**Product**
Single-wafer dipping basket: a hand tool that takes one wafer through a beaker of etchant or cleaner and on to the rinse.

**Who needs it**
Research and pilot-line staff at wet benches, who process wafers one at a time and can't risk metal in the bath.

**Must fit**
- 100 mm silicon wafer to SEMI M1, 0.525 mm thick, 32.5 mm flat. It lies level, and nothing touches its front face.
- Wafer tweezers, which need 4 mm of height under the wafer and 8 mm of reach in from its edge.
- Beakers with a 140 mm mouth, 150 mm deep. With the basket on the bottom, 60 mm must remain above the rim to hold.
- A shelf space 250 mm high, standing unaided.

**In use**
- Baths at 20 to 180 °C: hydrofluoric acid, buffered oxide etch, piranha, phosphoric acid, TMAH, deionised water.
- Liquid reaches the wafer's back, also with the basket on the beaker's bottom, and drains on lifting. No hollow may take in bath liquid.
- A wafer that floats up 15 mm settles back into place.
- Wafer and clinging liquid weigh 0.5 N. Hanging from the hand, the wafer stays within 3 degrees of level.
- The basket doesn't swing round in the hand when carried leaning up to 30 degrees.
- Empty mass: 260 g at most.

**Loads**
- 20 N upward pull, for a basket stuck to a wet surface.
- 15 N knock at room temperature: up or down on the edge while held, or sideways on the top edge while standing.

**Business**
- 400 a year, in small lots.
- Works cost: 90 euros at most.
- Maker: a small plastics machining shop. There is no money for moulds, and one person assembles by hand.

# The design

**What the baths leave to choose from**

Hydrofluoric acid rules out glass and quartz. Polypropylene and PVDF melt below 180 °C. PFA would bear the baths, but its advantage is that it can be moulded, and there is no money for a mould. I take unfilled PTFE for both pieces and the thread between them, so there is no metal screw to coat or seal. PFA serves only as the weld that shuts the joint.

PTFE is soft. I use 15 MPa as its yield and 500 MPa as its modulus, both at room temperature. It also creeps, so joints relax. These two weaknesses set many of the sizes.

**Where the hand holds it**

A handle in the middle would pass through the wafer. A bail over the top would hang level, but it needs two joints and stands in the way of loading from above. One upright rod beside the wafer leaves the top open and needs one joint. Its price is a tray that hangs to one side.

The rod's axis is 62 mm from the wafer's centre. The tray weighs about 1.55 N, with its centre of mass some 50 mm from that axis, and the wafer and liquid add 0.5 N at 62 mm. That makes about 108 N mm.

- **Diameter:** a 15 mm rod, 195 mm long, bends by 108 × 195 / (500 × 2485) = 0.017 rad, or 1 degree. A 12 mm rod would bend 2.4 degrees and leave almost no shoulder around the joint. A 20 mm rod would add 58 g and break the mass limit.
- **Length:** the tool stands 224 mm high. That leaves 74 mm above a 150 mm beaker and fits the shelf.
- **Flats:** on a smooth, round rod, only friction in a wet glove would stop the tray swinging round. Two flats, 12 mm apart and 9 mm wide, run down the top 60 mm. The thread's start decides which way they face. At worst they cut the rod's 2,485 mm⁴ to 1,680 there, which adds 0.1 degree of bending.

**One block or two pieces**

Cut in one piece, the tool would need a block of about 108 × 126 × 224 mm, or 6.7 kg of PTFE for a 235 g product. With a separate rod, the tray's envelope is only 29 mm high and holds 0.87 kg before grip stock. The cost target settles it: a milled tray and a screwed-in rod.

**Carrying the wafer and leaving room for tweezers**

A ledge at the wafer's edge would block the tweezers. Instead a raised ring, 76 mm outside and 52.5 mm inside, and a 20 mm centre pad carry the back, 4.5 mm above the floor. The ring ends 12 mm inside the round edge and 9.3 mm inside the flat.

A full wall would also shut the tweezers out. Four tabs, each 30 degrees of arc, and the hollow face of the handle's boss stop the wafer sideways. The three wide gaps measure 51 mm, about half the wafer's width, so it can't slide out.

The pocket is 101.3 mm across, giving 1.3 mm of play. It grows by about another 1.3 mm per 100 °C, so a hot bath doesn't pinch the wafer. A 1 mm chamfer at the top guides the wafer in. The straight walls reach 18 mm above the wafer's top, enough for the 15 mm float.

**Getting liquid in and out**

Eighty 4 mm holes on a 9.6 mm grid open about 1,005 mm², or 12% of the pocket's floor. One drill makes them all. The grid runs through the supports too. Eight holes in the ring just break through its inner wall, so those breaks are squared off to 3 mm wide to leave no feather edge.

On a beaker's bottom, a flat floor would close the holes, and the wafer would lie over the inner channel like a lid. A groove 16 mm wide and 0.8 mm deep crosses the underside beneath the two middle rows. It keeps eight holes of that channel open to the bath.

**A soft floor and a hard knock**

A 15 N knock on the far edge acts 102 mm from the boss's root. There the floor is about 48 mm wide and 5 mm thick: 1,530 N mm / 198 mm³ = 7.7 MPa. A 4 mm floor would see 12 MPa.

The tabs are 3.1 mm thick and 24 mm high. A 15 N push spread along one tip gives 15 × 24 / 34 mm³ = 10.6 MPa at the root.

**A joint against leaks and turning**

A plain M10 thread would let bath liquid into the socket and could work loose. A through hole would open a second leak path underneath. The socket is therefore blind, with 1.5 mm of floor left, and it is closed in three places.

- **Plug:** 10.6 mm across in a 10.5 mm bore, and 4.5 mm long. The interference presses with about 0.1 / 10.5 × 500 / 3.2 = 1.5 MPa.
- **Shoulder:** a flat ring of 70 mm² that ends the travel and sets the rod square.
- **Bead:** PFA, welded round the rod's foot, 2.5 mm wide and high. Plug and shoulder relax with heat and can't be trusted alone. A boss with a nose of 8.5 mm radius would show only 1 mm outside the rod; at 10.5 mm, 2.7 mm of flat is left behind the rod, and 2.85 mm before the pocket's chamfer.

Below them, 16 mm of M10 × 1.5 thread engages, 15 mm of it ahead of the end chamfer. Its pitch diameter is 0.1 mm over basic size, so the flanks grip as well.

Leaning 30 degrees, the loaded tray twists the joint with 108 × sin 30° = 54 N mm. At a friction of 0.08, the new plug alone holds 0.08 × 1.5 × 135 mm² × 5.3 mm = 86 N mm. Heat softens the plug, so the bead must be able to take the twist alone. Where it meets the rod, that is 54 / (118 mm² × 7.5 mm) = 0.06 MPa, which is little for a sound weld.

**Cutting PTFE at 400 a year**

The tray is milled from sintered plate. Every feature but the groove and the bottom edge opens upward. Spare stock beneath acts as a carrier: it backs the thin floor during cutting and is faced off before the groove and bottom edge are cut. The 8 mm blends beside the boss and channels more than 12 mm wide admit ordinary cutters.

The handle is a sawn length of extruded 15 mm rod, turned at each end in a collet. Its outside diameter stays as bought, but for the two flats milled at the top. The thread runs out without a relief groove, which would notch the spigot.

Plate, rod and PFA welding rod are bought as stock. There are no bought components.

**Putting it together**

1. Clear chips from the holes and socket, and cut off burrs with a blade.
2. Stand the tray on a clean bench and hold it by the boss.
3. Screw the handle in dry, about 11 turns, and check the running torque on the way; a standard thread ring would reject the oversize spigot.
4. When the shoulder seats, turn it slightly further, then weld the PFA bead all round the rod's foot, clear of the pocket's chamfer.
5. Try a dummy wafer, rinse, dry and bag.

**Check against the brief**

- **Wafer:** met. 1.3 mm of play, and only the back and edge are touched.
- **Tweezers:** met at the round edge. 4.5 mm of height against 4 mm, and at least 9.3 mm of reach against 8 mm with the smallest wafer off centre, at room temperature. At the flat, SEMI M1's tolerances (99.5 mm wafer, 35 mm flat) can cut the reach to about 7.5 mm, so the tweezers should go in elsewhere.
- **Beaker:** met. 126.3 mm at the longest, through a 140 mm mouth; 74 mm left to hold, against 60 mm.
- **Shelf and standing:** met. 224 mm high, under the shelf's 250 mm. The centre of mass lies about 28 mm behind the pocket's centre, over a floor that reaches 71 mm.
- **Float:** met for a wafer that rises level, with 18 mm of wall above it; one that rises tilted is to be tested.
- **Mass:** met, 235 g of the 260 g allowed.
- **Chemicals and 180 °C:** met by the material. PTFE and PFA resist all six baths and last at 250 °C.
- **Wetting and draining:** to be tested. The supports cover about 28% of the wafer's back.
- **Closed hollow:** to be tested. About 0.3 ml lies under the spigot. The plug and shoulder relax with heat, so the welded bead must keep it dry. The bead adds a welding step, its tightness after hot baths is to be tested, and a damaged rod can't be replaced alone.
- **Level within 3 degrees:** missed in the hottest baths, where PTFE is several times softer; there the tray should stand on the beaker's bottom. Lifted out, it still tilts, and the 25 g left under the mass limit allow a rod of about 17 mm at most, only 1.7 times as stiff. Question for the buyer: may the wafer tilt further while it leaves these baths, or must a bail replace the rod, with mass and beaker fit worked out anew? At room temperature the rod bends 1.1 degrees, which leaves 1.9 for the floor and the joint. Their share isn't shown; it must be measured before release, as must the bath temperature at which the whole passes 3 degrees.
- **No swinging round:** to be tested. In the hottest baths the softened plug should grip with less than the 54 N mm needed. The bead then carries the twist at 0.06 MPa, and whether the weld stays sound there is to be tested. At the hand, fingers that press on the two flats 4.5 mm out of line, half a flat's width, need 54 / 4.5 = 12 N even without friction; this is to be tried with wet gloves.
- **20 N pull:** to be tested. Direct stress is only 0.4 MPa in the thread's core, but a pull centred on the wafer also bends the joint with 1,240 N mm.
- **15 N knock:** to be tested. The floor has margin, and so has the rod at its flats, with 1,736 / 280 mm³ = 6.2 MPa at worst. The plug alone would see 1,736 / 117 mm³ = 14.8 MPa, so the seated shoulder must share the moment. The bead is strained too: alone, it would see 1,736 / 442 mm³ = 3.9 MPa where it meets the rod, so its tightness after a knock is also to be tested. A hit on a tab's corner exceeds the 10.6 MPa above, which also leaves out the sharp corner at the root. That peak is still to be worked out, and if it passes 15 MPa the tabs must be thicker than 3.1 mm.
- **Works cost:** not costed. Two pieces, stock rod, one drain drill and no moulds serve it; the weld and the flats add to it. The shop's price for both pieces, welded, has to be set against the 90 euros before release.

The model that follows has the boss and flats, but doesn't draw the bead, and it has no bail. The tests of the bead and of the grip hold up its release, because a leak or a swing can bring hot acid onto someone's hands; so do the tilt measurements, the buyer's answer on tilt and the shop's price.

design.py (build123d, millimetres) builds the pieces and their assembly, and ends with product, the parts list, where each made piece names the folder of its shop programs. Its other words: bodies: what moves as one, the first standing still; order: each copy with the way it comes from, and how far; carries: the load of its use; yearly: how many are made in a year; spec: the ratings, loads, sizes and flows of such a product.

FILE: design.py
"""PTFE dipping basket for one 100 mm wafer: a milled tray and a screwed-in rod handle."""

from math import atan2, cos, degrees, hypot, radians, sin, tan

from build123d import *


# Tray
WAFER_D = 100
POCKET_D = WAFER_D + 1.3  # wafer pocket 100, for a SEMI M1 wafer of 100 x 0.525
LEAD_IN = 1  # chamfer on tabs and boss that guides the wafer in
TRAY_D = 107.5
TRAY_H = 29
FLOOR = 5
FOOT_CHAMFER = 1  # under the rim
GROOVE_W = 16  # under the two middle rows of holes
GROOVE_DEPTH = 0.8
EDGE_BREAK = 0.3

SEAT_H = FLOOR + 4.5  # ring and pad carry the wafer at this height
RING_OD = 76
RING_ID = 52.5
PAD_D = 20

TABS = 4
TAB_FIRST = 45  # degrees from +x to the middle of the first tab
TAB_SPAN = 30

BOSS_AT = 90  # degrees from +x
BOSS_SPAN = 36
HANDLE_Y = 62
FLANK_ANGLE = 36  # each flank of the boss, from its middle plane
NOSE_R = 10.5  # round nose behind the rod, with room for the welded bead
BLEND_R = 8

DRAIN_D = 4
DRAIN_PITCH = 9.6
DRAIN_ROWS = 10
NOTCH_W = 3  # where a hole breaks out of the ring's inner wall

# Handle joint: a blind socket, shut by a tight plug and the rod's shoulder, locked by a tight thread;
# the PFA bead welded round the rod's foot is not drawn
THREAD_D = 10  # ISO 261 M10
THREAD_PITCH = 1.5
THREAD_TIGHT = 0.1  # the spigot's pitch diameter is this much over basic size
THREAD_L = 16
CORE_D = THREAD_D - THREAD_PITCH
BORE_D = 10.5  # the tap passes without scoring it
PLUG_D = BORE_D + 0.1
PLUG_L = 4.5
PLUG_LEAD = 1
ROOT_R = 0.4
MOUTH_D = PLUG_D + 2 * ROOT_R
BORE_DEPTH = PLUG_L + PLUG_LEAD + THREAD_PITCH
SPIGOT_L = BORE_DEPTH + THREAD_L
TAP_DEPTH = SPIGOT_L + 1.5 * THREAD_PITCH
CORE_DEPTH = TAP_DEPTH + 1.5 * THREAD_PITCH
SPIGOT_CHAMFER = 1
SHOULDER_BREAK = 0.1

# Handle
ROD_D = 15
ROD_L = 195
ROD_CHAMFER = 0.8
GRIP_L = 60  # two flats at the top keep the rod from turning in the hand
GRIP_W = 12  # across the flats


def drain_places():
    """The points of the square grid whose holes lie wholly inside the pocket."""
    line = [(i - (DRAIN_ROWS - 1) / 2) * DRAIN_PITCH for i in range(DRAIN_ROWS)]
    return [(x, y) for y in line for x in line if hypot(x, y) < (POCKET_D - DRAIN_D) / 2]


def drains_at_ring(side):
    """Radius and angle of the holes that cut the ring's inner wall, from the ring (1) or from the channel (-1)."""
    polar = [(hypot(x, y), degrees(atan2(y, x))) for x, y in drain_places()]
    return [(r, angle) for r, angle in polar if 0 < side * (r - RING_ID / 2) < DRAIN_D / 2]


def wall_sectors():
    """The angles at which each tab and the boss begin and end, anticlockwise."""
    walls = [(TAB_FIRST + k * 360 / TABS, TAB_SPAN) for k in range(TABS)] + [(BOSS_AT, BOSS_SPAN)]
    return sorted((middle - span / 2, middle + span / 2) for middle, span in walls)


def tray_outline():
    """The round floor, with the boss's two flanks and nose blended into it."""
    apex_y = HANDLE_Y + NOSE_R / sin(radians(FLANK_ANGLE))
    half_base = apex_y * tan(radians(FLANK_ANGLE))
    with BuildSketch() as outline:
        Polygon((-half_base, 0), (half_base, 0), (0, apex_y), align=None)
        split(bisect_by=Plane.ZX.offset(RING_OD / 2))
        Circle(TRAY_D / 2)
        fillet(outline.vertices().group_by(Axis.Y)[-2], BLEND_R)
        fillet(outline.vertices().sort_by(Axis.Y)[-1], NOSE_R)
    return outline.sketch


def wall_plan():
    """Tabs and boss from above: sectors of what lies between pocket and outline."""
    outline = tray_outline()
    with BuildSketch() as walls:
        for ends in wall_sectors():
            Polygon((0, 0), *[(TRAY_D * cos(radians(a)), TRAY_D * sin(radians(a))) for a in ends], align=None)
        add(outline, mode=Mode.INTERSECT)
        Circle(POCKET_D / 2, mode=Mode.SUBTRACT)
    return walls.sketch


def make_tray():
    outline, walls = tray_outline(), wall_plan()
    with BuildPart() as tray:
        # Floor, tabs and boss
        extrude(outline, amount=FLOOR)
        extrude(walls, amount=TRAY_H)

        # Ring and pad
        with BuildSketch():
            Circle(RING_OD / 2)
            Circle(RING_ID / 2, mode=Mode.SUBTRACT)
            Circle(PAD_D / 2)
        extrude(amount=SEAT_H)

        # Broken edges
        chamfer(tray.edges().group_by(Axis.Z)[0], FOOT_CHAMFER)
        tops = tray.edges().group_by(Axis.Z)[-1]
        seats = tray.edges().filter_by_position(Axis.Z, SEAT_H, SEAT_H)
        chamfer(seats + tops, EDGE_BREAK)

        # Lead-in for the wafer
        with Locations((0, 0, TRAY_H - LEAD_IN / 2)):
            Cone(POCKET_D / 2, POCKET_D / 2 + LEAD_IN, LEAD_IN, mode=Mode.SUBTRACT)

        # Groove through which the inner channel fills and drains while the tray stands
        with BuildSketch():
            Rectangle(2 * TRAY_D, GROOVE_W)
        extrude(amount=GROOVE_DEPTH, mode=Mode.SUBTRACT)

        # Drain holes, through floor and supports alike; their deburred mouths are drawn sharp
        with Locations(*drain_places()):
            Hole(DRAIN_D / 2)

        # Notches, squared off to leave no feather edges
        with BuildSketch(Plane.XY.offset(FLOOR)):
            with Locations(*[Rot(Z=angle) * Pos(r, 0) for r, angle in drains_at_ring(1)]):
                Rectangle(DRAIN_D, NOTCH_W, align=(Align.MAX, Align.CENTER))
        extrude(amount=SEAT_H - FLOOR, mode=Mode.SUBTRACT)

        # Blind socket: bore for the plug, thread and core hole
        with Locations((0, HANDLE_Y, TRAY_H)):
            CounterSinkHole(BORE_D / 2, MOUTH_D / 2, BORE_DEPTH, counter_sink_angle=90)
            Hole(THREAD_D / 2, TAP_DEPTH)
            Hole(CORE_D / 2, CORE_DEPTH)
    return tray.part


def make_handle():
    """The origin is the middle of the shoulder; the spigot points down."""
    with BuildPart() as handle:
        # Rod
        with BuildSketch():
            Circle(ROD_D / 2)
        extrude(amount=ROD_L)
        chamfer(handle.edges().sort_by(Axis.Z)[-1], ROD_CHAMFER)
        chamfer(handle.edges().sort_by(Axis.Z)[0], SHOULDER_BREAK)

        # Flats where it is held
        with BuildSketch(Plane.XY.offset(ROD_L - GRIP_L)):
            with Locations(((GRIP_W + ROD_D) / 2, 0), (-(GRIP_W + ROD_D) / 2, 0)):
                Rectangle(ROD_D, 2 * ROD_D)
        extrude(amount=GRIP_L, mode=Mode.SUBTRACT)

        # Plug, with its root radius and lead-in
        with BuildSketch():
            Circle(PLUG_D / 2)
        extrude(amount=-PLUG_L)
        fillet(handle.edges().filter_by_position(Axis.Z, 0, 0).sort_by(SortBy.LENGTH)[0], ROOT_R)
        with Locations((0, 0, -PLUG_L - PLUG_LEAD / 2)):
            Cone(THREAD_D / 2, PLUG_D / 2, PLUG_LEAD)

        # Threaded spigot; the thread runs out, with no relief to notch it
        with BuildSketch():
            Circle(THREAD_D / 2)
        extrude(amount=-SPIGOT_L)
        chamfer(handle.edges().sort_by(Axis.Z)[0], SPIGOT_CHAMFER)
    return handle.part


if __name__ == "__main__":
    assembly = Compound(children=[
        Location((0, 0, 0)) * make_tray(),  # Tray-1
        Location((0, HANDLE_Y, TRAY_H)) * make_handle(),  # Handle-1
    ])

RATED_C = [15, 250]  # from a cool rinse to the lasting limit of PTFE
THREAD = {"d": THREAD_D, "pitch": THREAD_PITCH}

product = {
    "name": "PTFE single wafer dipping basket, 100 mm",
    "yearly": 400,
    "pieces": {
        "Tray": {
            "folder": "tray", "material": "PTFE", "finish": "white plastic",
            "threads": [{**THREAD, "male": False, "from": [0, HANDLE_Y, TRAY_H - BORE_DEPTH], "to": [0, HANDLE_Y, TRAY_H - TAP_DEPTH]}],
        },
        "Handle": {
            "folder": "handle", "material": "PTFE", "finish": "white plastic",
            "threads": [{**THREAD, "male": True, "from": [0, 0, -BORE_DEPTH], "to": [0, 0, -SPIGOT_L]}],
        },
    },
    "bodies": {"dipper": ["Tray-1", "Handle-1"]},
    "order": [
        {"put": ["Tray-1"]},
        {"put": ["Handle-1"], "from": [0, 0, 1], "travel": SPIGOT_L + 5},
    ],
    "carries": [{"on": ["Tray-1"], "newtons": 0.5}],  # a 10 g wafer and the liquid lifted with it
    "spec": {
        "mates": [["Tray-1", "wafer pocket 100", [0, 0, SEAT_H], [0, 0, 1]]],  # an open pocket: ring and pad carry the wafer, no edge ledge
        "wafer": WAFER_D,
        "wetted": ["Tray-1", "Handle-1"],
        "meets": ["HF", "buffered oxide etch", "H3PO4", "piranha", "TMAH", "DI water"],
        "use": "held, wet",
        "range_c": RATED_C,
        "celsius": RATED_C,
        "size": [TRAY_D, TRAY_D / 2 + HANDLE_Y + NOSE_R, TRAY_H + ROD_L],
        "grams": 235,
        "loads": [{"on": "Handle-1", "newtons": 20, "way": [0, 0, 1], "at": [0, HANDLE_Y, TRAY_H + ROD_L]}],
    },
}
